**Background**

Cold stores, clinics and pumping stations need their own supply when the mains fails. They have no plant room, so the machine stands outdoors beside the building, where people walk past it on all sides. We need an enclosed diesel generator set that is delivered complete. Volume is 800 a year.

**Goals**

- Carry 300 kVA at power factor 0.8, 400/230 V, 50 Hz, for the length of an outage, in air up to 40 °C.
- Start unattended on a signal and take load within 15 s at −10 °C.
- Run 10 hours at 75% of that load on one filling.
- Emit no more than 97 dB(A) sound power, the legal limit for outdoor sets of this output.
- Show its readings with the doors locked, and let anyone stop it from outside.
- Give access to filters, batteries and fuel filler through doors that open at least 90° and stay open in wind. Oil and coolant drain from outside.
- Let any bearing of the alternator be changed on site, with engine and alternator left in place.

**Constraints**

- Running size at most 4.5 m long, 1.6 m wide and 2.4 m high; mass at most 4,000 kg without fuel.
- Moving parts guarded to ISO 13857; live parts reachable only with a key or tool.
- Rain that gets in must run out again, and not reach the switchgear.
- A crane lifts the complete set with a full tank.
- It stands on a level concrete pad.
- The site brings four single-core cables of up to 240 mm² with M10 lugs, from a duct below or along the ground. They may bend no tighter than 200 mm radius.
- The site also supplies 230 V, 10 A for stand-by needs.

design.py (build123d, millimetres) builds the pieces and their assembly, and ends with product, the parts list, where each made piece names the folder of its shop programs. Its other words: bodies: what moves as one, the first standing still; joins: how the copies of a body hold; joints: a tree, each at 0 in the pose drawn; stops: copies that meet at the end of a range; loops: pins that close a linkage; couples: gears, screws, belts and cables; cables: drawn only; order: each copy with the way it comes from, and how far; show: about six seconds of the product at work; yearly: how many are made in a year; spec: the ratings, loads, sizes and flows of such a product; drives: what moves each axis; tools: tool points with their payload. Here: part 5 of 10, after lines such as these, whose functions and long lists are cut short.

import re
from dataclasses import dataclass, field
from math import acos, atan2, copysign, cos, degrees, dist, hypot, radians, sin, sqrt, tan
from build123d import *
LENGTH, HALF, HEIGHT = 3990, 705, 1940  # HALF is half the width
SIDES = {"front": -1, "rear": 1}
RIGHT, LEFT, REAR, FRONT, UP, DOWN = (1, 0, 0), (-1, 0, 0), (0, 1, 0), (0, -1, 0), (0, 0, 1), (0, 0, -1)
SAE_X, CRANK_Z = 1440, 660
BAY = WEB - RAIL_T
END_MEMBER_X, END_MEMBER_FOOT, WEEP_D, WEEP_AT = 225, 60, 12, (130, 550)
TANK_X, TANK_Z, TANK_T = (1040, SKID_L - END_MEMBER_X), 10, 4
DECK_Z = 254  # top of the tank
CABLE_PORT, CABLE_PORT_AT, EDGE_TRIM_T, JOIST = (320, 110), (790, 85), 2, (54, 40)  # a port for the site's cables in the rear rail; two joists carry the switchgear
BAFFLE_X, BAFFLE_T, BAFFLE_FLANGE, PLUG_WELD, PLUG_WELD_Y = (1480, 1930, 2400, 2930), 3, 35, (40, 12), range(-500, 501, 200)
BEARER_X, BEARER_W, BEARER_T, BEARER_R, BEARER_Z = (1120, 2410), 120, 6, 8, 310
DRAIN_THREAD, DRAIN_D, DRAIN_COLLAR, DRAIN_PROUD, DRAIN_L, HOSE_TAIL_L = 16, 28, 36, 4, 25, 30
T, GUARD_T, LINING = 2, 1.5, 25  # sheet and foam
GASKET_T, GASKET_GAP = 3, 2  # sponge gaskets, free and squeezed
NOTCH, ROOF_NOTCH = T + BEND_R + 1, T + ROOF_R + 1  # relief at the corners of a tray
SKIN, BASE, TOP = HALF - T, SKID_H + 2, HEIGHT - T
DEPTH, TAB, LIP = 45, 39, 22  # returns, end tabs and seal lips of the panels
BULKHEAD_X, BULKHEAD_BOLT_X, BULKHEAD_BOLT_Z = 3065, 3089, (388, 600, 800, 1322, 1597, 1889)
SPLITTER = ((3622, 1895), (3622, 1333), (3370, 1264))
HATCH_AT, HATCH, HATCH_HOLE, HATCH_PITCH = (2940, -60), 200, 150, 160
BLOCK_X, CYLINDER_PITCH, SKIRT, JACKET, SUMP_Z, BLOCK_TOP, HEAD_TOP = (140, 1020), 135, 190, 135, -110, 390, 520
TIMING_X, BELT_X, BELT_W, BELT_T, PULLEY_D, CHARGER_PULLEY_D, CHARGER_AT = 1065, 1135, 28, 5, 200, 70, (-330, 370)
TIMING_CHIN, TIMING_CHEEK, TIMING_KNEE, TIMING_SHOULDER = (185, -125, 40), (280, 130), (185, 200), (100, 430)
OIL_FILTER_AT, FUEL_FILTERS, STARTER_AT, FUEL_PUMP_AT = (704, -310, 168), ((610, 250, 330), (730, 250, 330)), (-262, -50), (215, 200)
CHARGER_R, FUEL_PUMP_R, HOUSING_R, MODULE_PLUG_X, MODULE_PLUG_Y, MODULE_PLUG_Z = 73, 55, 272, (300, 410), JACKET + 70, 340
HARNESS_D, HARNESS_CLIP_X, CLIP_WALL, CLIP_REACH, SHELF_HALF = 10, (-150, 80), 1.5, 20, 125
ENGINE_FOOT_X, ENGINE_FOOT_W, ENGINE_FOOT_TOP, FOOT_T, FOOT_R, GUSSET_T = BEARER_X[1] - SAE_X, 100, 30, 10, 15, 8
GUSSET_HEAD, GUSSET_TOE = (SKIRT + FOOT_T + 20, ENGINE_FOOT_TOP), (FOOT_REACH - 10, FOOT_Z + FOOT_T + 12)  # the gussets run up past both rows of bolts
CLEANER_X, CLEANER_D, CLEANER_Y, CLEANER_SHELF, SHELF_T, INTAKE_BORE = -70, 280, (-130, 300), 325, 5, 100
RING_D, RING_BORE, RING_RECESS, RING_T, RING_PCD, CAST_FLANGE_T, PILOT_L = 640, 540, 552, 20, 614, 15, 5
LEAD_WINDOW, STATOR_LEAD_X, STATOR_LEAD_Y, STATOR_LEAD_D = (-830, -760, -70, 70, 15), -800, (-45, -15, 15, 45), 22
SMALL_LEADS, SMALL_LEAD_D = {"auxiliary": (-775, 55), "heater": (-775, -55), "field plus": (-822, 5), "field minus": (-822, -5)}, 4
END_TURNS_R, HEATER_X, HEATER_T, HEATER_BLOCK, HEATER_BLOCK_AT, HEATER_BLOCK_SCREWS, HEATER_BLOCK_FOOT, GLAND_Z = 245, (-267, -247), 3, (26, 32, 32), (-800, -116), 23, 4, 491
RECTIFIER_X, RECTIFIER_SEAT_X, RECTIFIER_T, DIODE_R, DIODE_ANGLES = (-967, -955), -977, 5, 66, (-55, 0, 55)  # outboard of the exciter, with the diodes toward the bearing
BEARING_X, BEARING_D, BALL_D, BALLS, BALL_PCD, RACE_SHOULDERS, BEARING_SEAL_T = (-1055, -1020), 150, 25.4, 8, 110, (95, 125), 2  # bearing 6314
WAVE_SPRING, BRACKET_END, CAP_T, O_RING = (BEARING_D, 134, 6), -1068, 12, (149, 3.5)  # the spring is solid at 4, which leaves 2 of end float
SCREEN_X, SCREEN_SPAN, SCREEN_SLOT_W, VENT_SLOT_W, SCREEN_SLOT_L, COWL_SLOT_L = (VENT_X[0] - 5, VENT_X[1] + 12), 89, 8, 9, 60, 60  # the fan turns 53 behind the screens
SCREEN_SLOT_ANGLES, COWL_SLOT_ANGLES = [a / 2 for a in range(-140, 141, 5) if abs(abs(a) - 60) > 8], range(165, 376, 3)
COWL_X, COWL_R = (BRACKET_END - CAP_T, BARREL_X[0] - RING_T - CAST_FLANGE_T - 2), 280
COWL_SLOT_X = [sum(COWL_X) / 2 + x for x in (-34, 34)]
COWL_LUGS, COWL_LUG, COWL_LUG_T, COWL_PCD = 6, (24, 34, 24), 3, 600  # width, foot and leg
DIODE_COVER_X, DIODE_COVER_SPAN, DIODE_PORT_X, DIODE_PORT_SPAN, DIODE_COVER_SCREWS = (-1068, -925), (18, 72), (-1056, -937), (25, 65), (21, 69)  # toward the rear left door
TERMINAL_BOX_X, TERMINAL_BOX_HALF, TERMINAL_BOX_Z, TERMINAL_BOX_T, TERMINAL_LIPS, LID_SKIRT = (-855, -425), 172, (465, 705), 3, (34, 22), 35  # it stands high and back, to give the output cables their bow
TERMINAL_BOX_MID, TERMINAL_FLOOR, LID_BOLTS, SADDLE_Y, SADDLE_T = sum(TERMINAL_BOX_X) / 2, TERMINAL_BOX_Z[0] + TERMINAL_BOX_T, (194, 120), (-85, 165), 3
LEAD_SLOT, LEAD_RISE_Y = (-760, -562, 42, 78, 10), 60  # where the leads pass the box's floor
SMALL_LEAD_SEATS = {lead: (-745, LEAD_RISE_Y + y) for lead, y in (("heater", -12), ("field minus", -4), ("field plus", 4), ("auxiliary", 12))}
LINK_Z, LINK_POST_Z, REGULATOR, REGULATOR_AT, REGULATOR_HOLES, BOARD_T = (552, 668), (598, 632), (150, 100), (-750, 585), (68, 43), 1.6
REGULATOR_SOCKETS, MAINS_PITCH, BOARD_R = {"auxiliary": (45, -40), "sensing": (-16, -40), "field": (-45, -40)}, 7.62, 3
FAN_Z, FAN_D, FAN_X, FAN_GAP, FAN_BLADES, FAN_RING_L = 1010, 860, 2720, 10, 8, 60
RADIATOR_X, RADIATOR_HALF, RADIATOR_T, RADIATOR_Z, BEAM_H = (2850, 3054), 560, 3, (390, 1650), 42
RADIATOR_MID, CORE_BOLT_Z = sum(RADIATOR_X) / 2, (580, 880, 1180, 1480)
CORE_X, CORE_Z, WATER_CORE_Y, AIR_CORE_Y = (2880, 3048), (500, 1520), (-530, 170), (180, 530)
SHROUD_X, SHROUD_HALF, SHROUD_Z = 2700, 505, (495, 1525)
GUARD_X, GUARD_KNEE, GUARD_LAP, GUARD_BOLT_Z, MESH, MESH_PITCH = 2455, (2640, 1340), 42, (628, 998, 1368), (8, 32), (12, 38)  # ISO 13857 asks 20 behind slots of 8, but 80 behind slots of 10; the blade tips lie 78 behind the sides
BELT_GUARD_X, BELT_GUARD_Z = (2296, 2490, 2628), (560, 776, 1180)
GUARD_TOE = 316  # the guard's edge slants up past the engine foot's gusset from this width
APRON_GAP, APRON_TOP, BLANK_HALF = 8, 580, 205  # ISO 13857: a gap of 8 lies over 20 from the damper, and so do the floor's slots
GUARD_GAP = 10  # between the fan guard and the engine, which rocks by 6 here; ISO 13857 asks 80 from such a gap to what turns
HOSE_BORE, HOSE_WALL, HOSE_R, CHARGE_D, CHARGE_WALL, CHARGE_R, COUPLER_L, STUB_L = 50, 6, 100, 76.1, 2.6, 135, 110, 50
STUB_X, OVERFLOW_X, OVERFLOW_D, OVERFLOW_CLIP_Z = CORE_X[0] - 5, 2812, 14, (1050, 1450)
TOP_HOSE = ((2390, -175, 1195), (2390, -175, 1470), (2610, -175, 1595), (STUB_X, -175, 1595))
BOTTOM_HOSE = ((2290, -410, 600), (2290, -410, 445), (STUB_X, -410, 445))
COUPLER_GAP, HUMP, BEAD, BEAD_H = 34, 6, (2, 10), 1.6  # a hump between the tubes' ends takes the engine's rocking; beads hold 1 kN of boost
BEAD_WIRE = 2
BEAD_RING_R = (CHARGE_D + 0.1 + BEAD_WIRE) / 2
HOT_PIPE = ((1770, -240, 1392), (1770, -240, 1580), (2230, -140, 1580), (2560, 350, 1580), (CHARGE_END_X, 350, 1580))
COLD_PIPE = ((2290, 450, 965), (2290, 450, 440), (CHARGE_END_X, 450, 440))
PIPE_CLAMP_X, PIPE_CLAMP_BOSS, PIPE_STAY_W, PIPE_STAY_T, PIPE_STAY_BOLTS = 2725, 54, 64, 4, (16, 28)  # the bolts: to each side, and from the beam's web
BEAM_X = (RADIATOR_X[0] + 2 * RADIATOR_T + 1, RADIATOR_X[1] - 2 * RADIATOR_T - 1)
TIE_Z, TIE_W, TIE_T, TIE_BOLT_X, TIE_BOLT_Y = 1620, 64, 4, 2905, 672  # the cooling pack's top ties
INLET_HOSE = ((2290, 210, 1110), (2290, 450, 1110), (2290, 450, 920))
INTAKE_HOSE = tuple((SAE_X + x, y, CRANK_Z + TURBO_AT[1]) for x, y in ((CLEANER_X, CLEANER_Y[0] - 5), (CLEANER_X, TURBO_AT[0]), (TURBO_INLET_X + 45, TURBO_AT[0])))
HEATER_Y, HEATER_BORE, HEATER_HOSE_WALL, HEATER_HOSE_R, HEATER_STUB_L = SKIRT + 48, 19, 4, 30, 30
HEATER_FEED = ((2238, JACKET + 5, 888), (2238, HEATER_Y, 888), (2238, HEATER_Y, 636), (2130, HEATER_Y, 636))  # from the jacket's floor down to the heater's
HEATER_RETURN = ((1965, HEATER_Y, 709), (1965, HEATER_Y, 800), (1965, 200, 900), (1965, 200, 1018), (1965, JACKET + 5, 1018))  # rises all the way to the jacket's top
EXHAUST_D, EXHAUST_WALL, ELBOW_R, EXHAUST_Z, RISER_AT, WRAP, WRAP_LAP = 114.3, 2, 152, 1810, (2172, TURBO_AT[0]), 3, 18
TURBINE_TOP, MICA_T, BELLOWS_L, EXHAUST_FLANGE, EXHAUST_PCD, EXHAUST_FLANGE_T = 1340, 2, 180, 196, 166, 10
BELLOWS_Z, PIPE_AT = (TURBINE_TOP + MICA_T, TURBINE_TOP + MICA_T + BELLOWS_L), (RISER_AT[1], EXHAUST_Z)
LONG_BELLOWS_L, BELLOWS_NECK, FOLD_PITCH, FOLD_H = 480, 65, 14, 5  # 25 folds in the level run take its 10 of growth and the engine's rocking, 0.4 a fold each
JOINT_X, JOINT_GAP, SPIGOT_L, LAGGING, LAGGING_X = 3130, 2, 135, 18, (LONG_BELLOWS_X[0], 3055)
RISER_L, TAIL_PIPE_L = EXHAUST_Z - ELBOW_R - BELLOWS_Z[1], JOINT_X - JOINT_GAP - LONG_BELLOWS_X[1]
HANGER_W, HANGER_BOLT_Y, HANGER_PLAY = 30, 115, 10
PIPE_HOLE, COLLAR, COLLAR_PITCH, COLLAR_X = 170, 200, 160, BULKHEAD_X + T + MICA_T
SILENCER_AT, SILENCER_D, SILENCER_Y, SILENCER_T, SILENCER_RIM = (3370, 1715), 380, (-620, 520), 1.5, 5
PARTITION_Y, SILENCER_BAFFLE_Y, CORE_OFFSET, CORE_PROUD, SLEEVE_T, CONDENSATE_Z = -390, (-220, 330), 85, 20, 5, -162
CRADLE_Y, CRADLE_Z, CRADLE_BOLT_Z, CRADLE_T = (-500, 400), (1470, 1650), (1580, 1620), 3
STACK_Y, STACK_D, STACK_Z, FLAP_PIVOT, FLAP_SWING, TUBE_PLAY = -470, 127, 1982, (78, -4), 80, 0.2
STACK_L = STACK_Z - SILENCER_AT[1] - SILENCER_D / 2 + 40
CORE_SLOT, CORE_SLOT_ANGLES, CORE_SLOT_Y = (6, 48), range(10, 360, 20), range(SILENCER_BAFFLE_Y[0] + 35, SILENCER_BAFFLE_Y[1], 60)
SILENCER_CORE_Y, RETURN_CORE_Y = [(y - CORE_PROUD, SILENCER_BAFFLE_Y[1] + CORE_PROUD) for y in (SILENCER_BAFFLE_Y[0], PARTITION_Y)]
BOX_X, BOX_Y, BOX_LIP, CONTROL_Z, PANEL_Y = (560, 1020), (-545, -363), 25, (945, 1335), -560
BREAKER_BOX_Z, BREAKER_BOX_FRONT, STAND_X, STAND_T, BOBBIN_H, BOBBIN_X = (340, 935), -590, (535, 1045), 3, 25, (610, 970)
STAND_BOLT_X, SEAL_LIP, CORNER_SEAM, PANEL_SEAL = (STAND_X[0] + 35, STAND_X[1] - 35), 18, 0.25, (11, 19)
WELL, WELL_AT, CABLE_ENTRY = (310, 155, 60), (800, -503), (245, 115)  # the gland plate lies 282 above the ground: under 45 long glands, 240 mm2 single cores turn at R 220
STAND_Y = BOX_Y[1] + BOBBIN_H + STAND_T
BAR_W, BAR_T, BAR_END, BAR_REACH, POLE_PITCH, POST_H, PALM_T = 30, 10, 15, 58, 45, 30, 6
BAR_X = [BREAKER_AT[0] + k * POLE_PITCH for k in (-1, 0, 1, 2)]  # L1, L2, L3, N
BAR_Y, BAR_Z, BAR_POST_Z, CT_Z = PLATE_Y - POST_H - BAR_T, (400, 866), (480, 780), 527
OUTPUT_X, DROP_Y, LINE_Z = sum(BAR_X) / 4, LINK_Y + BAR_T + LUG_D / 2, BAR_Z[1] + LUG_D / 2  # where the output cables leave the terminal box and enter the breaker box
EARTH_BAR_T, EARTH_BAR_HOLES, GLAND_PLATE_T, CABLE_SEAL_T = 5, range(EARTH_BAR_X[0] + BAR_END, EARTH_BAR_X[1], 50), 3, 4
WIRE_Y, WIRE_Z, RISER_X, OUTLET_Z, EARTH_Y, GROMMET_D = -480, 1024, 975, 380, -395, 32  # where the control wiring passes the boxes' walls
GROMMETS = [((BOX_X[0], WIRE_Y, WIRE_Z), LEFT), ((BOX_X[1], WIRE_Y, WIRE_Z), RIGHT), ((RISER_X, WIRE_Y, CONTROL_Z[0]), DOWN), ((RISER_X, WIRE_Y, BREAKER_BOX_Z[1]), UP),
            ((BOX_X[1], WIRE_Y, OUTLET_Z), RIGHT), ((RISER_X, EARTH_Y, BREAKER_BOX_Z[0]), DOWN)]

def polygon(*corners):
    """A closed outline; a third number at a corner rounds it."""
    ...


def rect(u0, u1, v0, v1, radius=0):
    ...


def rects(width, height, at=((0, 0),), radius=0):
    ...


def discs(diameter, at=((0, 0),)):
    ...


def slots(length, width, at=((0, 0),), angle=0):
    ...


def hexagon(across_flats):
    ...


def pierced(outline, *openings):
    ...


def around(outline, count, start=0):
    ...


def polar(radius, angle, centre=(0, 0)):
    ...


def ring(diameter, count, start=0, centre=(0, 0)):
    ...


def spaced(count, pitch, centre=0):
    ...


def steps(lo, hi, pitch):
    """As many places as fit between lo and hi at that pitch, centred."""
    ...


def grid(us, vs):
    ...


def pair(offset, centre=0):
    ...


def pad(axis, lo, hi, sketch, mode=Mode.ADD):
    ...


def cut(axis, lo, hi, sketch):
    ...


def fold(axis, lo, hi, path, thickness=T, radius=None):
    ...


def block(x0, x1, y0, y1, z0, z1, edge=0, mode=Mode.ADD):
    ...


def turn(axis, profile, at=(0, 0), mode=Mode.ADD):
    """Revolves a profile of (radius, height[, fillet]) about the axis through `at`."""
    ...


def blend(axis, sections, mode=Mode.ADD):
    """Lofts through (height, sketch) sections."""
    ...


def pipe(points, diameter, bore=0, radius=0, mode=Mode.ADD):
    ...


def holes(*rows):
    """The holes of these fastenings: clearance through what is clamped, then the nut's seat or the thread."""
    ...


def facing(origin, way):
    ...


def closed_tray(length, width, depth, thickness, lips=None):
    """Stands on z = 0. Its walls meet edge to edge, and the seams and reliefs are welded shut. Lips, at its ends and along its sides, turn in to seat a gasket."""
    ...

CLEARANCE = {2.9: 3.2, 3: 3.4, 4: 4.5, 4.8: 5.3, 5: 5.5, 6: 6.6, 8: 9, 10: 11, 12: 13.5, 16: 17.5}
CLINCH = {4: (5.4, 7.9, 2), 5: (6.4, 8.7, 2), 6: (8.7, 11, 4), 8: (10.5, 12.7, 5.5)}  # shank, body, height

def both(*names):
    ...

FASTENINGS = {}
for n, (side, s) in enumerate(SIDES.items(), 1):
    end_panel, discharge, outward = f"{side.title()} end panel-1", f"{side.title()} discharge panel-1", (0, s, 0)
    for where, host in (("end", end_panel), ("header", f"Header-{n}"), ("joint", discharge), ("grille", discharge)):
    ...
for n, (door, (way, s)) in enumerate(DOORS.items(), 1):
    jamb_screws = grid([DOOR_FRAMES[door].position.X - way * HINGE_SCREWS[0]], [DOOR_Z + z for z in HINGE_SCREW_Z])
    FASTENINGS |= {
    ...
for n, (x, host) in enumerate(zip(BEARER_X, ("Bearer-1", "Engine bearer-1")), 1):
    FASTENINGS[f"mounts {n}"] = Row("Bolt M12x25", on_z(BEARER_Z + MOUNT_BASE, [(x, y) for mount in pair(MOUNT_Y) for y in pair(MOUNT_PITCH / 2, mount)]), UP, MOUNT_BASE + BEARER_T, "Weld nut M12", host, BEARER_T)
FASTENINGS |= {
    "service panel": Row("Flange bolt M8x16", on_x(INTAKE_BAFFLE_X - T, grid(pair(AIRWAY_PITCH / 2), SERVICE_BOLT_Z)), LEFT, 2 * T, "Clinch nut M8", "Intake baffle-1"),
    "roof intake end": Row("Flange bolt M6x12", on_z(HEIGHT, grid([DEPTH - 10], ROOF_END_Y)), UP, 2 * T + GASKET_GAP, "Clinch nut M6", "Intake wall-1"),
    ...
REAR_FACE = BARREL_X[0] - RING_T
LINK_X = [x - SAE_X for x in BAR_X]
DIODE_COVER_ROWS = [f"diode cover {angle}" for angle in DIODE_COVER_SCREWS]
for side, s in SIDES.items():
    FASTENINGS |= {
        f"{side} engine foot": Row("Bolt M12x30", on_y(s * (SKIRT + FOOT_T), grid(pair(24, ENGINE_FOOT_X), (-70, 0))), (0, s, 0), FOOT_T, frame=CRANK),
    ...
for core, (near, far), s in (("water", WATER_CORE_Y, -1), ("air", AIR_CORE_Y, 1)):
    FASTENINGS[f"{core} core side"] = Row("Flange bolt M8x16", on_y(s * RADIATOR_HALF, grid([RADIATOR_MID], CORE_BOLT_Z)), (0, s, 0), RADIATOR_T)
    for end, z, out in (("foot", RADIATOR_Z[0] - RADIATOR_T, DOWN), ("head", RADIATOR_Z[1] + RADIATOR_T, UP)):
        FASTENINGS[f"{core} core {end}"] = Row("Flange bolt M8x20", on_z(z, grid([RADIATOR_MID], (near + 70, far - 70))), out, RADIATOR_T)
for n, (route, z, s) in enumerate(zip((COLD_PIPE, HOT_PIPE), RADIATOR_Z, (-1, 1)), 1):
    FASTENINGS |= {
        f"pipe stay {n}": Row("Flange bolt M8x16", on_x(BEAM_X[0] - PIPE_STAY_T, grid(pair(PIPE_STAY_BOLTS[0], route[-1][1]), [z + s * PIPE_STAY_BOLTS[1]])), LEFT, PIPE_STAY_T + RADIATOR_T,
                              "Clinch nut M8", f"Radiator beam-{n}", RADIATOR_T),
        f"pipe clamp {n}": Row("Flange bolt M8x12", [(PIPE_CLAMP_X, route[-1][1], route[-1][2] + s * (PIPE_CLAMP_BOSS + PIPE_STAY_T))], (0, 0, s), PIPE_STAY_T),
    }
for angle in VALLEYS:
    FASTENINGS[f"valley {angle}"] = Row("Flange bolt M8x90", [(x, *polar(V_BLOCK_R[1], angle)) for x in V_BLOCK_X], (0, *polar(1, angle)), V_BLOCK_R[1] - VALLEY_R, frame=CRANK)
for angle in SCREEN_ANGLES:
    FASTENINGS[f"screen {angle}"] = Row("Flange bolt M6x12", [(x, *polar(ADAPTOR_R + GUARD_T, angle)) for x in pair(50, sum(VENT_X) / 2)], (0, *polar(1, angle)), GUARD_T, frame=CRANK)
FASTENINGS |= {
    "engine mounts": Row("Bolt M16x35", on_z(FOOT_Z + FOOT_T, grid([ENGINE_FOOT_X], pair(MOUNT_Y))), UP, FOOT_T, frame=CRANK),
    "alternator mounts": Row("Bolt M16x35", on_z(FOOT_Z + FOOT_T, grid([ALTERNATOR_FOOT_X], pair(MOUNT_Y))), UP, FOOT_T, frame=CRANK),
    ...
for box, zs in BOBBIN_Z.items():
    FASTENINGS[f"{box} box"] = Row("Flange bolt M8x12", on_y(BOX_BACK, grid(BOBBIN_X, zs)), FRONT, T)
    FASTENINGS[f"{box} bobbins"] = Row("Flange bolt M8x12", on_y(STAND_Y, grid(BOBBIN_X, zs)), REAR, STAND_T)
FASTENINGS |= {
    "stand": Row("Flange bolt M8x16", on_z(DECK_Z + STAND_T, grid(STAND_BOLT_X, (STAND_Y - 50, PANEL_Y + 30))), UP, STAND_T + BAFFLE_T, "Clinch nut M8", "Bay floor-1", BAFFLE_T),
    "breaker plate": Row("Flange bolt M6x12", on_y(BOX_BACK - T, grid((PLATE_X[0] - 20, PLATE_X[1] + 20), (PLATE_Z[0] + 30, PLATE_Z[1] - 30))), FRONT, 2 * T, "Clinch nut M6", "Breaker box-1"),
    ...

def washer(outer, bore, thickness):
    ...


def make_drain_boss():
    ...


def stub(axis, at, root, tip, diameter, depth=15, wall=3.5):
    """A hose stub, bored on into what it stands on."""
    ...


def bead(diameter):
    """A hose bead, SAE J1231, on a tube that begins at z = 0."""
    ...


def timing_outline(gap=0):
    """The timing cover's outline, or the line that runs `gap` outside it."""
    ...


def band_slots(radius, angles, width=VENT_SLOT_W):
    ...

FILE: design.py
def make_wave_spring():
    return washer(*WAVE_SPRING)


def make_bearing_o_ring():
    """Keeps the floating outer ring from creeping round."""
    with BuildPart() as o_ring:
        Torus((O_RING[0] + O_RING[1]) / 2, O_RING[1] / 2)
    return o_ring.part


def circlip(face, outer, bore):
    with BuildPart() as clip:
        pad("x", face - 2.5, face, pierced(discs(outer), discs(bore), rect(-3, 3, 0, outer)))
    return clip.part


def make_circlip():
    return circlip(BEARING_X[0], 80, 67)


def make_rectifier_circlip():
    return circlip(RECTIFIER_X[0], 83.8, 77)


def sector(radius, span):
    return polygon((0, 0), *[polar(2 * radius, angle) for angle in span])


def make_inlet_cowl():
    with BuildPart() as cowl:
        pad("x", *COWL_X, pierced(discs(2 * COWL_R), discs(2 * (COWL_R - GUARD_T))))
        cut("x", *DIODE_PORT_X, sector(COWL_R, DIODE_PORT_SPAN))
        holes(*DIODE_COVER_ROWS)
        for x in COWL_SLOT_X:
            cut("x", *pair(COWL_SLOT_L / 2, x), band_slots(COWL_R, COWL_SLOT_ANGLES))
    return cowl.part


def make_cowl_lug():
    """Six of these, welded round the cowl's rim, screw it to the end bracket."""
    (width, foot, leg), seat = COWL_LUG, REAR_FACE - CAST_FLANGE_T
    with BuildPart() as lug:
        fold("z", *pair(width / 2), [(seat - leg, COWL_R), (seat, COWL_R), (seat, COWL_R + foot)], COWL_LUG_T)
        holes("cowl")
    return lug.part


def make_diode_cover():
    """Lies over a hand hole of the end bracket. With the battery switch locked off, the engine is barred round to bring each diode under it."""
    with BuildPart() as cover:
        pad("x", *DIODE_COVER_X, pierced(discs(2 * (COWL_R + GUARD_T)), discs(2 * COWL_R)))
        pad("x", *DIODE_COVER_X, sector(COWL_R, DIODE_COVER_SPAN), Mode.INTERSECT)
        holes(*DIODE_COVER_ROWS)
    return cover.part


def make_cowl_end():
    vents = [p for p in grid(steps(-200, 200, 80), steps(-240, 240, 18)) if 150 < hypot(*p) and hypot(abs(p[0]) + 35, abs(p[1]) + 5) < COWL_R - 15]
    with BuildPart() as end:
        pad("x", COWL_X[0] - GUARD_T, COWL_X[0], pierced(discs(2 * COWL_R), rects(70, 10, vents)))
        holes("bearing cap")
    return end.part


def cable_slot(at):
    return slots(3 * POLE_PITCH + 36, 36, [at])


def make_terminal_box():
    (near, far), half, (low, top), wall = TERMINAL_BOX_X, TERMINAL_BOX_HALF, TERMINAL_BOX_Z, TERMINAL_BOX_T
    with BuildPart() as box:
        add(closed_tray(far - near, 2 * half, top - low, wall, TERMINAL_LIPS).moved(Pos(TERMINAL_BOX_MID, 0, low)))
        cut("z", low, TERMINAL_FLOOR, rect(*LEAD_SLOT))
        cut("z", low, TERMINAL_FLOOR, cable_slot((OUTPUT_X - SAE_X, DROP_Y)))
        cut("y", half - wall, half, discs(7.1, grid(pair(REGULATOR_HOLES[0], REGULATOR_AT[0]), pair(REGULATOR_HOLES[1], REGULATOR_AT[1]))))
        cut("x", near, near + wall, discs(12.5, [(HEATER_BLOCK_AT[1], GLAND_Z)]))
        holes("terminal box", "terminal lid", "link posts", "link cleat", "heater block")
    return box.part


def make_lead_seal():
    """Grips the leads where they rise into the terminal box, clear of the window's edge."""
    near, far, front, back, corner = LEAD_SLOT
    with BuildPart() as seal:
        pad("z", 0, CABLE_SEAL_T, pierced(rect(near - 12, far + 12, front - 12, back + 12, corner), discs(STATOR_LEAD_D, grid(LINK_X, [LEAD_RISE_Y])), discs(SMALL_LEAD_D, list(SMALL_LEAD_SEATS.values()))))
    return seal.part


def make_heater_block():
    length, width, height = HEATER_BLOCK
    with BuildPart() as strip:
        pad("z", 0, HEATER_BLOCK_FOOT, pierced(rects(length, 2 * HEATER_BLOCK_SCREWS + 12, radius=3), discs(CLEARANCE[4], grid([0], pair(HEATER_BLOCK_SCREWS)))))
        pad("z", 0, height, rects(length, width))
        cut("z", height - 4, height, discs(6, grid(pair(length / 4), spaced(3, 10))))
    return strip.part


def make_gland():
    with BuildPart() as gland:
        turn("z", [(0, -8), (6, -8), (6, 5.5), (8.4, 5.5), (8.4, 16), (6, 22), (0, 22)])
        pad("z", 0, 3.5, hexagon(15))
        cut("z", -8, 22, discs(6))
    return gland.part


def make_gland_nut():
    with BuildPart() as nut:
        pad("z", 0, 6, pierced(hexagon(18), discs(12)))
    return nut.part


def make_terminal_lid():
    near, far, half, top = TERMINAL_BOX_X[0] - NOTCH, TERMINAL_BOX_X[1] + NOTCH, TERMINAL_BOX_HALF + NOTCH, TERMINAL_BOX_Z[1] + GASKET_GAP + T
    with BuildPart() as lid:
        fold("y", *pair(half - NOTCH), [(near, top - LID_SKIRT), (near, top), (far, top), (far, top - LID_SKIRT)])
        fold("x", near + NOTCH, far - NOTCH, [(-half, top - LID_SKIRT), (-half, top), (half, top), (half, top - LID_SKIRT)])
        holes("terminal lid")
    return lid.part


def make_lid_gasket():
    return lip_gasket(TERMINAL_BOX_X[1] - TERMINAL_BOX_X[0], 2 * TERMINAL_BOX_HALF, TERMINAL_LIPS, grid(*map(pair, LID_BOLTS)))


def make_regulator_board():
    with BuildPart() as board:
        pad("z", 0, BOARD_T, pierced(rects(*REGULATOR, radius=BOARD_R), discs(CLEARANCE[4], grid(*map(pair, REGULATOR_HOLES)))))
    return board.part


def make_standoff():
    with BuildPart() as standoff:
        pad("z", 0, 10, pierced(discs(7.1), discs(4)))
    return standoff.part


# ================================================================ Cooling
def make_radiator_side():
    (near, far), y = RADIATOR_X, -RADIATOR_HALF
    with BuildPart() as side:
        fold("z", BEARER_Z + 10, RADIATOR_Z[1] + BEAM_H + 3, [(near, -SHROUD_HALF), (near, y), (far, y), (far, -SHROUD_HALF)], RADIATOR_T)
        fold("x", *pair(BEARER_W / 2, RADIATOR_MID), [(y + RADIATOR_T, BEARER_Z + 30), (y + RADIATOR_T, BEARER_Z), (y - 52, BEARER_Z)], RADIATOR_T)
        cut("x", near, far, discs(CLINCH[8][0], [p[1:] for p in FASTENINGS["front shroud"].at]))
        cut("y", y, y + RADIATOR_T, discs(CLINCH[8][0], grid(pair(RADIATOR_MID - TIE_BOLT_X, RADIATOR_MID), pair(TIE_W / 4, TIE_Z))))  # for the tie, on either hand
        holes("radiator feet", "front beam 1", "front beam 2", "water core side")
    return side.part


def make_radiator_beam():
    notch = 2 * RADIATOR_T + 1
    (near, far), half, top = BEAM_X, RADIATOR_HALF - RADIATOR_T, RADIATOR_Z[0]
    with BuildPart() as beam:
        fold("y", *pair(half - notch), [(near, top - BEAM_H), (near, top), (far, top), (far, top - BEAM_H)], RADIATOR_T)
        fold("x", near + notch, far - notch, [(-half, top - BEAM_H), (-half, top), (half, top), (half, top - BEAM_H)], RADIATOR_T)
        cut("z", top - RADIATOR_T, top, discs(90, [(RADIATOR_MID, HATCH_AT[1])]))
        cut("x", far - RADIATOR_T, far, discs(CLINCH[8][0], [(y, top - PIPE_STAY_BOLTS[1]) for _, y, _ in FASTENINGS["pipe stay 2"].at]))  # the upper beam lies turned over
        holes(*both("beam 1"), "pipe stay 1", "water core foot", "air core foot")
    return beam.part


def cooler_blank(name, across, bore, *ports):
    """Two tanks, the flat tubes between them and a side member; the fins between the tubes are left out"""
    tubes = grid([sum(CORE_X) / 2], steps(across[0] + 8, across[1] - 8, 14))
    edge = max(across, key=abs)
    with BuildPart() as cooler:
        pad("y", edge, copysign(RADIATOR_HALF - RADIATOR_T, edge), rect(*pair(25, RADIATOR_MID), CORE_Z[0] - 40, CORE_Z[1] + 40))
        holes(f"{name} core side")
        for (outer, inner), end in zip(zip(RADIATOR_Z, CORE_Z), ("foot", "head")):
            way = copysign(1, inner - outer)
            pad("z", outer, inner, rect(*CORE_X, *across, 6))
            cut("z", outer + way * 22, inner - way * 4, rect(CORE_X[0] + 4, CORE_X[1] - 4, across[0] + 4, across[1] - 4))
            holes(f"{name} core {end}")
        for _, y, z in ports:
            stub("x", (y, z), CORE_X[0], CORE_X[0] - STUB_L, bore, 4)
        pad("z", *CORE_Z, rects(130, 7, tubes))
        cut("z", CORE_Z[0] - 4, CORE_Z[1] + 4, rects(126, 4, tubes))
    return cooler.part


def make_radiator():
    neck, (low, top) = (RADIATOR_MID, HATCH_AT[1]), RADIATOR_Z
    with BuildPart() as radiator:
        add(cooler_blank("water", WATER_CORE_Y, HOSE_BORE, TOP_HOSE[-1], BOTTOM_HOSE[-1]))
        turn("z", [(0, top), (26, top), (26, top + 62), (36, top + 62), (36, top + 78, 5), (0, top + 78)], neck)
        pad("z", low - 25, low, discs(22, [neck]))
    return radiator.part


def make_charge_cooler():
    with BuildPart() as cooler:
        add(cooler_blank("air", AIR_CORE_Y, CHARGE_D, HOT_PIPE[-1], COLD_PIPE[-1]))
        for _, y, z in (HOT_PIPE[-1], COLD_PIPE[-1]):
            add(bead(CHARGE_D).moved(facing((CORE_X[0] - STUB_L, y, z), RIGHT)))
    return cooler.part


def make_radiator_tie():
    """Stays the top of the cooling pack to the bulkhead's stiff edge, so that its feet bear no tipping"""
    path = [(TIE_BOLT_X - 18, -RADIATOR_HALF), (TIE_BOLT_X + 25, -RADIATOR_HALF), (BULKHEAD_X, 25 - TIE_BOLT_Y), (BULKHEAD_X, -18 - TIE_BOLT_Y)]
    with BuildPart() as tie:
        fold("z", *pair(TIE_W / 2, TIE_Z), path, TIE_T)
        holes("front tie radiator", "front tie bulkhead")
    return tie.part


def make_radiator_seal():
    with BuildPart() as seal:
        pad("x", RADIATOR_X[1] - 4, BULKHEAD_X, pierced(rect(*pair(SHROUD_HALF + 35), CORE_Z[0] - 35, CORE_Z[1] + 35), rect(*pair(SHROUD_HALF + 5), CORE_Z[0] - 5, CORE_Z[1] + 5)))
    return seal.part


def make_shroud():
    (low, high), half, flange = SHROUD_Z, SHROUD_HALF, RADIATOR_X[0] - T
    with BuildPart() as shroud:
        fold("z", low + NOTCH, high - NOTCH, [(SHROUD_X, 0), (SHROUD_X, -half), (flange, -half), (flange, 8 - RADIATOR_HALF)])
        mirror(about=Plane.XZ)
        fold("y", *pair(half - NOTCH), [(CORE_X[0] - 1, low), (SHROUD_X, low), (SHROUD_X, high), (CORE_X[0] - 1, high)])
        cut("x", SHROUD_X, SHROUD_X + T, discs(FAN_D + 2 * FAN_GAP, [(0, FAN_Z)]))
        holes(*both("shroud", "fan guard"), "overflow")
    return shroud.part


def make_fan_ring():
    with BuildPart() as band:
        pad("x", 0, FAN_RING_L, pierced(discs(FAN_D + 2 * (FAN_GAP + T)), discs(FAN_D + 2 * FAN_GAP)))
    return band.part


def make_fan():
    x, at = FAN_X - SAE_X, (0, FAN_Z - CRANK_Z)
    with BuildPart() as blade:
        blend("z", [(r, around(slots(chord, 6), 1, 90 + pitch)) for r, chord, pitch in ((112, 96, 42), (FAN_D / 2 - 10, 190, 22))])
    with BuildPart() as fan:
        for k in range(FAN_BLADES):
            add(blade.part.moved(Pos(x + 20, *at) * Rot(360 * k / FAN_BLADES, 0, 0)))
        turn("x", [(0, x), (95, x), (95, x - 18), (135, x - 18, 4), (135, x + 58, 4), (95, x + 58), (95, x + 5), (0, x + 5)], at)
        holes("fan")
    return fan.part


def mesh(across, along, keep=lambda u, v: True, turned=False):
    """Staggered guard slots, narrower than a finger."""
    spots = [(u, v + k % 2 * MESH_PITCH[1] / 2) for k, u in enumerate(steps(*across, MESH_PITCH[0])) for v in steps(along[0] + MESH[1] / 2, along[1] - MESH[1] / 2, MESH_PITCH[1])]
    spots = [(u, v) for u, v in spots if v + MESH[1] / 2 <= along[1] and keep(u, v)]
    return rects(*MESH[::-1], [p[::-1] for p in spots]) if turned else rects(*MESH, spots)


GUARD_Z = SHROUD_Z[0] - GUARD_T, SHROUD_Z[1] + GUARD_T
GUARD_PROFILE = [(SHROUD_X + GUARD_LAP, GUARD_Z[1]), (GUARD_KNEE[0], GUARD_Z[1]), (GUARD_X, GUARD_KNEE[1]), (GUARD_X, GUARD_Z[0]), (SHROUD_X + GUARD_LAP, GUARD_Z[0])]


def guard_side(side, keep):
    faces = SIDES[side] * SHROUD_HALF, SIDES[side] * (SHROUD_HALF + GUARD_T)
    with BuildPart() as guard:
        pad("y", *faces, polygon(*GUARD_PROFILE))
        holes(f"{side} fan guard")
        if side == "front":
            holes("belt guard")
            cut("y", *faces, rect(GUARD_X + 14, BELT_GUARD_X[2] - 28, BELT_GUARD_Z[1] + 30, BELT_GUARD_Z[2] - 26, 4))
        cut("y", *faces, mesh((GUARD_X + 22, SHROUD_X - 8), (GUARD_Z[0] + 14, GUARD_Z[1] - 10), lambda x, z: z - GUARD_KNEE[1] < x - GUARD_X - 45 and keep(x, z)))
    return guard.part


def make_front_guard_side():
    (_, step, far), (low, waist, top) = BELT_GUARD_X, BELT_GUARD_Z
    return guard_side("front", lambda x, z: not (x < far + 5 and waist - 16 < z < top + 16 or x < step + 5 and low - 16 < z < top))


def make_rear_guard_side():
    return guard_side("rear", lambda x, z: True)


def guard_hood(s, accessory, radius, flank, cheek=False):
    """Its face follows the engine's foot, block and head, and the accessory that passes through it on that side. All the fan's air comes through the guard's slots.
    Its floor is blank under the damper, and turns up as an apron round the timing cover's chin, whose side runs up to `flank`.
    On the side of the timing cover's `cheek` the face follows that too."""
    near, far = sorted((s * 0.5, s * SHROUD_HALF))
    slant = Plane((GUARD_X, 0, GUARD_KNEE[1]), x_dir=(GUARD_KNEE[0] - GUARD_X, 0, GUARD_Z[1] - GUARD_KNEE[1]), z_dir=(GUARD_KNEE[1] - GUARD_Z[1], 0, GUARD_KNEE[0] - GUARD_X))
    reach, (low, high) = abs(accessory[0]) + radius + GUARD_GAP, pair(radius + GUARD_GAP, CRANK_Z + accessory[1])
    skirt, jacket, top = GUSSET_HEAD[0] + GUARD_GAP / 2, JACKET + GUARD_GAP, CRANK_Z + HEAD_TOP + GUARD_GAP
    knee, lean = TIMING_KNEE[0] + GUARD_GAP, (TIMING_KNEE[0] - TIMING_SHOULDER[0]) / (TIMING_SHOULDER[1] - TIMING_KNEE[1])
    knee_z, foot_top = min(CRANK_Z + TIMING_KNEE[1], low - GUARD_GAP), CRANK_Z + ENGINE_FOOT_TOP + GUARD_GAP
    edge = [(0, GUARD_Z[0]), *grid([GUARD_TOE], (GUARD_Z[0], GUARD_Z[0] + NOTCH)), (skirt, foot_top), (knee + 5, foot_top), (knee, knee_z),
            (knee - lean * (low - knee_z), low), (reach, low, radius + GUARD_GAP - 1), (reach, high, radius + GUARD_GAP - 1), (jacket, high), (jacket, top, GUARD_GAP), (0, top)]
    apron, (chin_y, chin_z, chin_r) = SAE_X + BLOCK_X[1] + APRON_GAP, TIMING_CHIN
    flare = atan2(flank[0] - chin_y, flank[1] - chin_z)
    corner = chin_y + APRON_GAP * (1 - sin(flare)) / cos(flare), CRANK_Z + chin_z - APRON_GAP
    chin = [(0, corner[1]), (*corner, chin_r + APRON_GAP), (corner[0] + (APRON_TOP - corner[1]) * tan(flare), APRON_TOP), (0, APRON_TOP)]
    shoulder = [(skirt + LIP, APRON_TOP), (GUARD_TOE - NOTCH, GUARD_Z[0] + 2 * NOTCH), (GUARD_TOE - NOTCH, APRON_TOP)]
    rim = timing_outline(GUARD_GAP + MESH_PITCH[0]).face()

    def beside_engine(y, z):
        if cheek and any(rim.is_inside((y, end)) for end in pair(MESH[1] / 2, z - CRANK_Z)):
            return False
        gusset = skirt + (GUARD_TOE - skirt) * (foot_top - z + MESH[1] / 2) / (foot_top - GUARD_Z[0])
        widths = [(gusset, GUARD_Z[0], foot_top), (knee + MESH_PITCH[0], GUARD_Z[0], low), (reach, low, high), (jacket, high, top)]
        return not any(abs(y) < width + MESH_PITCH[0] and start - MESH[1] < z < end + MESH[1] for width, start, end in widths)

    with BuildPart() as hood:
        fold("y", near, far, GUARD_PROFILE, GUARD_T)
        cut("x", GUARD_X, apron + NOTCH, polygon(*[(s * y, *rest) for y, *rest in edge]))
        if cheek:
            cut("x", GUARD_X, GUARD_X + GUARD_T, Pos(0, CRANK_Z) * timing_outline(GUARD_GAP))
        fold("y", s * 0.5, s * (GUARD_TOE - NOTCH), [(apron + LIP, GUARD_Z[0]), (apron, GUARD_Z[0]), (apron, APRON_TOP)], GUARD_T)
        for outline in (chin, shoulder):
            cut("x", apron, apron + GUARD_T, polygon(*[(s * y, *rest) for y, *rest in outline]))
        cut("x", GUARD_X, GUARD_X + GUARD_T, mesh((near + 25, far - 25), (GUARD_Z[0] + 20, GUARD_KNEE[1] - 20), beside_engine))
        cut("z", GUARD_Z[0], GUARD_Z[0] + GUARD_T, mesh((near + 25, far - 25), (GUARD_X + 40, SHROUD_X - 8), lambda y, x: abs(y) > BLANK_HALF, turned=True))
        cut(slant, -GUARD_T, 0, mesh((near + 25, far - 25), (20, dist(*GUARD_PROFILE[1:3]) - 20), turned=True))
    return hood.part


def make_front_guard_hood():
    return guard_hood(-1, CHARGER_AT, CHARGER_R, TIMING_KNEE)


def make_rear_guard_hood():
    return guard_hood(1, FUEL_PUMP_AT, FUEL_PUMP_R, TIMING_CHEEK, cheek=True)


def make_belt_guard():
    (near, step, far), (low, waist, top), y = BELT_GUARD_X, BELT_GUARD_Z, -SHROUD_HALF - 2 * GUARD_T
    with BuildPart() as guard:
        pad("y", y, y + GUARD_T, polygon((near + 4, low), (step, low, 8), (step, waist, 8), (far, waist, 8), (far, top - 4, 8), (near + 4, top - 4)))
        fold("x", near + 4, GUARD_X - 3, [(y, top - LIP), (y, top), (-250, top)], GUARD_T)
        fold("z", waist + 70, top - 4, [(near + LIP, y), (near, y), (near, -400)], GUARD_T)
        holes("belt guard")
        cut("y", y, y + GUARD_T, mesh((near + 22, far - 34), (low + 20, top - 24), lambda x, z: z > waist + 48 or x < step - 34))
    return guard.part


def hose(points, bore, radius=HOSE_R, wall=HOSE_WALL):
    with BuildPart() as rubber:
        pipe(points, bore + 2 * wall, bore, radius)
    return rubber.part


def make_heater_feed_hose():
    return hose(HEATER_FEED, HEATER_BORE, HEATER_HOSE_R, HEATER_HOSE_WALL)


def make_heater_return_hose():
    return hose(HEATER_RETURN, HEATER_BORE, HEATER_HOSE_R, HEATER_HOSE_WALL)


def make_top_hose():
    return hose(TOP_HOSE, HOSE_BORE, 2 * HOSE_R)


def make_bottom_hose():
    return hose(BOTTOM_HOSE, HOSE_BORE)


def make_inlet_hose():
    return hose(INLET_HOSE, CHARGE_D)


def make_intake_hose():
    return hose(INTAKE_HOSE, INTAKE_BORE)


def make_coupler():
    def wall(r):
        middle = COUPLER_L / 2
        return [(r, 0), (r, middle - 14, 4), (r + HUMP, middle - 4, 4), (r + HUMP, middle + 4, 4), (r, middle + 14, 4), (r, COUPLER_L)]

    with BuildPart() as coupler:
        turn("z", [*wall(CHARGE_D / 2 + HOSE_WALL), *wall(CHARGE_D / 2)[::-1]])
    return coupler.part


def hose_clip(bore, wall=HOSE_WALL):
    d = bore + 2 * wall
    with BuildPart() as clip:
        pad("z", 10, 22, pierced(discs(d + 1.6), discs(d)))
        block(d / 2 + 0.2, d / 2 + 11, -13, 13, 10, 22, edge=2)
    return clip.part


def make_water_clip():
    return hose_clip(HOSE_BORE)


def make_heater_clip():
    return hose_clip(HEATER_BORE, HEATER_HOSE_WALL)


def make_charge_clip():
    r = CHARGE_D / 2 + HOSE_WALL
    with BuildPart() as clip:
        pad("z", 5, 24, pierced(discs(2 * r + 1.6), discs(2 * r)))
        block(r + 0.2, r + 11, -16, 16, 5, 24, edge=2)
        pad("y", 14, 48, discs(10, [(r + 5.6, 14.5)]))
    return clip.part


def make_intake_clip():
    return hose_clip(INTAKE_BORE)


def make_lagging_clip():
    return hose_clip(EXHAUST_D, LAGGING)


def p_clip(bore):
    eye = [(0, -bore / 2 - CLIP_WALL)]
    with BuildPart() as clip:
        pad("z", -8, 8, pierced(discs(bore + 2 * CLIP_WALL, eye), discs(bore, eye)))
        pad("y", -1, 0, pierced(rect(-CLIP_REACH - 9, -1, -8, 8), discs(CLEARANCE[6], [(-CLIP_REACH, 0)])))
    return clip.part


def make_overflow_clip():
    return p_clip(OVERFLOW_D)


def make_harness_clip():
    return p_clip(HARNESS_D)


def charge_pipe(points):
    with BuildPart() as tube:
        pipe(points, CHARGE_D, CHARGE_D - 2 * CHARGE_WALL, CHARGE_R)
    return tube.part


def make_bead_ring():
    """A hose bead of wire, welded round a charge pipe's end"""
    with BuildPart() as hoop:
        Torus(BEAD_RING_R, BEAD_WIRE / 2)
    return hoop.part


def clamp_half():
    with BuildPart() as half:
        pad("x", -12, 12, discs(CHARGE_D + 10))
        cut("x", -12, 12, rect(*pair(CHARGE_D), -CHARGE_D, 0))
        pad("z", 0, 5, rects(24, CHARGE_D + 44, radius=2))
        cut("x", -12, 12, discs(CHARGE_D))
    return half.part


def make_pipe_clamp():
    with BuildPart() as clamp:
        add(clamp_half())
        pad("z", CHARGE_D / 2 + 2, PIPE_CLAMP_BOSS, hexagon(17))
        cut("z", PIPE_CLAMP_BOSS - 11, PIPE_CLAMP_BOSS, discs(8))
    return clamp.part


def make_pipe_clamp_cap():
    with BuildPart() as cap:
        add(clamp_half())
        pad("z", 5, 9, discs(10, grid([0], pair(CHARGE_D / 2 + 14))))
    return cap.part


def make_pipe_stay():
    """Carries a charge pipe from the radiator's beam; its slots suit either pipe"""
    reach, (low, high) = BEAM_X[0] - PIPE_CLAMP_X, [abs(FASTENINGS[f"pipe stay {n}"].at[0][2] - route[-1][2]) for n, route in enumerate((COLD_PIPE, HOT_PIPE), 1)]
    with BuildPart() as stay:
        fold("y", *pair(PIPE_STAY_W / 2), [(-16, PIPE_CLAMP_BOSS), (reach, PIPE_CLAMP_BOSS), (reach, high + 15)], PIPE_STAY_T)
        cut("z", PIPE_CLAMP_BOSS, PIPE_CLAMP_BOSS + PIPE_STAY_T, discs(CLEARANCE[8]))
        cut("x", reach - PIPE_STAY_T, reach, slots(high - low + CLEARANCE[8], CLEARANCE[8], grid(pair(PIPE_STAY_BOLTS[0]), [(low + high) / 2]), 90))
    return stay.part


def make_hot_charge_pipe():
    return charge_pipe(HOT_PIPE)


def make_cold_charge_pipe():
    return charge_pipe(COLD_PIPE)


# ================================================================ Exhaust
# The gas enters the silencer between partition and first baffle, runs to the rear in the upper core, back in the lower one, and leaves by the stack.
def make_turbine_gasket():
    with BuildPart() as gasket:
        pad("z", 0, MICA_T, pierced(discs(EXHAUST_FLANGE), discs(EXHAUST_D), discs(CLEARANCE[10], ring(EXHAUST_PCD, 4, 45))))
    return gasket.part


def convolutions(first, last):
    r = EXHAUST_D / 2
    return [p for z in steps(first, last, FOLD_PITCH) for p in ((r, z - 5), (r + FOLD_H, z - 2), (r + FOLD_H, z + 2), (r, z + 5))]


def make_bellows():
    at, (low, top), r = (RISER_AT[0] - SAE_X, RISER_AT[1]), [z - CRANK_Z for z in BELLOWS_Z], EXHAUST_D / 2
    folds = convolutions(low + 55, top - 27)
    with BuildPart() as bellows:
        turn("z", [(r - EXHAUST_WALL, low), (EXHAUST_FLANGE / 2, low), (EXHAUST_FLANGE / 2, low + EXHAUST_FLANGE_T), (r, low + EXHAUST_FLANGE_T), *folds, (r, top), (r - EXHAUST_WALL, top)], at)
        holes("bellows")
    return bellows.part

def make_long_bellows():
    r, first = EXHAUST_D / 2, BELLOWS_NECK + FOLD_PITCH / 2
    with BuildPart() as bellows:
        turn("z", [(r - EXHAUST_WALL, 0), (r, 0), *convolutions(first, LONG_BELLOWS_L - first), (r, LONG_BELLOWS_L), (r - EXHAUST_WALL, LONG_BELLOWS_L)])
    return bellows.part


def tube(diameter, wall, length):
    with BuildPart() as length_of_tube:
        pad("z", 0, length, pierced(discs(diameter), discs(diameter - 2 * wall)))
    return length_of_tube.part


def elbow_ring(outer, bore):
    """Starts along +Z and turns toward +X."""
    revolve(pierced(discs(outer), discs(bore)), Axis((ELBOW_R, 0, 0), REAR), 90)


def make_exhaust_elbow():
    with BuildPart() as elbow:
        elbow_ring(EXHAUST_D, EXHAUST_D - 2 * EXHAUST_WALL)
    return elbow.part


def make_riser():
    return tube(EXHAUST_D, EXHAUST_WALL, RISER_L)


def make_exhaust_wrap():
    """Tape, wound in laps from the bellows' neck over riser and elbow; a clip holds its end."""
    r, low = EXHAUST_D / 2, -RISER_L - WRAP_LAP
    laps = [p for z in steps(low + 4, -WRAP_LAP, WRAP_LAP) for p in ((r + WRAP, z), (r + WRAP + 1, z + 1))]
    with BuildPart() as wrap:
        elbow_ring(EXHAUST_D + 2 * WRAP, EXHAUST_D)
        turn("z", [(r, low), (r + WRAP, low), *laps, (r + WRAP, -WRAP_LAP + 4), (r + WRAP, 0), (r, 0)])
    return wrap.part


def make_wrap_clip():
    return hose_clip(EXHAUST_D, WRAP)


def make_lagging():
    """Wrapped round the whole level run; it stands clear of the bellows' folds"""
    with BuildPart() as jacket:
        add(tube(EXHAUST_D + 2 * LAGGING, LAGGING, LAGGING_X[1] - LAGGING_X[0]))
        cut("z", BELLOWS_NECK, LONG_BELLOWS_L - BELLOWS_NECK, discs(EXHAUST_D + 2 * FOLD_H + 1))
    return jacket.part


def make_pipe_hanger():
    """Bears the elbow between the two bellows, outside the lagging, and lets it slide and rise"""
    r, top, reach = EXHAUST_D / 2 + LAGGING, TOP - LINING - GUARD_T - EXHAUST_Z, HANGER_BOLT_Y + HANGER_W / 2
    half = r + HANGER_PLAY
    with BuildPart() as strap:
        fold("x", *pair(HANGER_W / 2), [(-reach, top), (-half, top), (-half, -r, r), (half, -r, r), (half, top), (reach, top)])
        cut("z", top - T, top, discs(CLEARANCE[8], grid([0], pair(HANGER_BOLT_Y))))
    return strap.part


def collar_plate(thickness, bore):
    with BuildPart() as plate:
        pad("x", COLLAR_X, COLLAR_X + thickness, pierced(rects(COLLAR, COLLAR, [PIPE_AT], 15), discs(bore, [PIPE_AT])))
        holes("collar")
    return plate.part


def make_pipe_collar():
    """Shuts the bulkhead round the pipe, and keeps its heat from the paint"""
    return collar_plate(GUARD_T, 116)


def make_collar_gasket():
    return collar_plate(-MICA_T, PIPE_HOLE)


def make_tail_pipe():
    return tube(EXHAUST_D, EXHAUST_WALL, TAIL_PIPE_L)


def make_inlet_spigot():
    return tube(EXHAUST_D, EXHAUST_WALL, SPIGOT_L)


def make_band_clamp():
    with BuildPart() as clamp:
        pad("z", -40, 40, pierced(discs(EXHAUST_D + 3), discs(EXHAUST_D)))
        for z in pair(20):
            block(-22, 22, EXHAUST_D / 2 + 0.5, EXHAUST_D / 2 + 18, *pair(12, z), edge=3)
    return clamp.part


SHELL_BORE, SILENCER_INLET_AT = SILENCER_D - 2 * SILENCER_T, (RISER_AT[1], EXHAUST_Z - SILENCER_AT[1])


def shell_mouths():
    """What the stack and the inlet spigot take from the middle of the shell's wall; oval, as they pass it at a slant."""
    wall = Cylinder((SILENCER_D - SILENCER_T) / 2, 2 * HALF, rotation=(90, 0, 0), mode=Mode.PRIVATE).faces().filter_by(GeomType.CYLINDER)[0]
    stack, inlet = (STACK_D + TUBE_PLAY) / 2, (EXHAUST_D + TUBE_PLAY) / 2
    with BuildPart(mode=Mode.PRIVATE) as tubes:
        with BuildSketch(Plane.XY), Locations((0, STACK_Y)):
            Ellipse(stack + SILENCER_T / 5, stack)
        with BuildSketch(Plane.ZY), Locations(SILENCER_INLET_AT[::-1]):
            Ellipse(inlet + SILENCER_T / 2, inlet)
        extrude(amount=SILENCER_D)
    return [(wall & solid).face() for solid in tubes.solids()]


def make_silencer_shell():
    with BuildPart() as shell:
        pad("y", *SILENCER_Y, pierced(discs(SILENCER_D), discs(SHELL_BORE)))
        thicken(shell_mouths(), SILENCER_T, both=True, mode=Mode.SUBTRACT)
    return shell.part


def silencer_plate(*openings):
    with BuildPart() as plate:
        pad("y", *pair(T / 2), pierced(discs(SHELL_BORE - TUBE_PLAY), *openings))
    return plate.part


def make_silencer_end():
    return silencer_plate(discs(DRAIN_D + TUBE_PLAY, [(0, CONDENSATE_Z)]))


def make_condensate_boss():
    return make_drain_boss()


def make_silencer_partition():
    return silencer_plate(discs(STACK_D + TUBE_PLAY, [(0, -CORE_OFFSET)]), discs(6, [(0, 10 - SHELL_BORE / 2)]))


def make_silencer_baffle():
    return silencer_plate(discs(STACK_D + TUBE_PLAY, grid([0], pair(CORE_OFFSET))))


def slotted_core(ends):
    with BuildPart() as core:
        pad("y", *ends, pierced(discs(STACK_D), discs(STACK_D - 2 * SILENCER_T)))
        for y in CORE_SLOT_Y:
            cut("y", *pair(CORE_SLOT[1] / 2, y), band_slots(STACK_D / 2, CORE_SLOT_ANGLES, CORE_SLOT[0]))
    return core.part


def make_silencer_core():
    return slotted_core(SILENCER_CORE_Y)


def make_return_core():
    return slotted_core(RETURN_CORE_Y)


def wool_between_baffles(outline, bores):
    with BuildPart() as wool:
        pad("y", SILENCER_BAFFLE_Y[0] + T / 2, SILENCER_BAFFLE_Y[1] - T / 2, pierced(outline, bores))
    return wool.part


def make_core_sleeve():
    """Steel wool, which keeps the gas from blowing the packing out through the slots"""
    return wool_between_baffles(discs(STACK_D + 2 * SLEEVE_T), discs(STACK_D))


def make_silencer_packing():
    return wool_between_baffles(discs(SHELL_BORE), discs(STACK_D + 2 * SLEEVE_T, grid([0], pair(CORE_OFFSET))))


def make_silencer_cradle():
    near, far, y = BULKHEAD_X + T, SPLITTER[0][0] - T, CRADLE_Y[0]
    with BuildPart() as cradle:
        fold("z", *CRADLE_Z, [(near, y + 50), (near, y), (far, y), (far, y + 50)], CRADLE_T)
        cut("y", y, y + CRADLE_T, discs(SILENCER_D, [SILENCER_AT]))
        holes("cradle bulkhead", "cradle splitter")
    return cradle.part


def make_stack():
    return tube(STACK_D, SILENCER_T, STACK_L)


def make_rain_cap_collar():
    x, z = FLAP_PIVOT
    with BuildPart() as collar:
        pad("z", -32, -8, discs(STACK_D + 5))
        for y in pair(6):
            pad("y", *pair(1.9, y), polygon((STACK_D / 2, -32), (x - 6, -32), (x + 7, z - 6, 4), (x + 7, z + 6, 4), (x - 6, z + 6), (x - 6, -8), (STACK_D / 2, -8)))
        pad("y", -8, 8, discs(6, [FLAP_PIVOT]))
        cut("z", -32, -8, discs(STACK_D))
    return collar.part


def make_rain_cap_flap():
    x, z = FLAP_PIVOT
    with BuildPart() as flap:
        turn("z", [(0, 0), (STACK_D / 2 + 6, 0), (STACK_D / 2 + 6, 2), (35, 7, 60), (0, 7)])
        pad("y", -4, 4, pierced(polygon((0, 4), (x - 8, 4), (x - 8, z - 6, 3), (x + 20, z - 6, 2), (x + 20, 6, 3), (x - 10, 11), (0, 11)), discs(6.1, [FLAP_PIVOT])))
    return flap.part


# ================================================================ Switchgear
def make_bay_floor():
    with BuildPart() as floor:
        pad("z", DECK_Z - BAFFLE_T, DECK_Z, pierced(rect(END_MEMBER_X, TANK_X[0], -BAY, BAY), rects(WELL[0], WELL[1] + 20, [WELL_AT], 10)))
        holes("stand", "earth stud", "canopy earth")
    return floor.part


def make_floor_joist():
    """Runs from rail to rail under a foot of the panel stand; the floor closes it to a box."""
    half, top = JOIST[0] / 2, DECK_Z - BAFFLE_T
    with BuildPart() as joist:
        fold("y", -BAY, BAY, [(-half, top), (-half, top - JOIST[1]), (half, top - JOIST[1]), (half, top)], BAFFLE_T)
    return joist.part


def make_panel_stand():
    (near, far), notch, top = STAND_X, 2 * STAND_T + 1, CONTROL_Z[1]
    with BuildPart() as stand:
        fold("z", DECK_Z + notch, top, [(near, PANEL_Y), (near, STAND_Y), (far, STAND_Y), (far, PANEL_Y)], STAND_T)
        cut("x", near, far, polygon((PANEL_Y, DECK_Z + 80), (STAND_Y - 50, top), (PANEL_Y, top)))
        for x, way in ((near, 1), (far, -1)):
            fold("y", PANEL_Y, STAND_Y - notch, [(x, DECK_Z + LIP), (x, DECK_Z), (x + way * 60, DECK_Z)], STAND_T)
        cut("y", STAND_Y - STAND_T, STAND_Y, rects(260, 110, [(sum(BAR_X) / 4, BAR_Z[1] + 30)], 20))
        cut("x", far - STAND_T, far, discs(60, [(WIRE_Y, OUTLET_Z)]))
        holes("stand", "breaker bobbins", "control bobbins")
    return stand.part


def wall_box(front, low, top):
    (near, far), back = BOX_X, BOX_Y[1]
    add(closed_tray(far - near, top - low, back - front, T, (BOX_LIP, SEAL_LIP)).moved(facing(((near + far) / 2, back, (low + top) / 2), FRONT)))
    for at, way in GROMMETS:
        if low <= at[2] <= top:
            cut(Plane(facing(at, way)), -T, 0, discs(GROMMET_D))
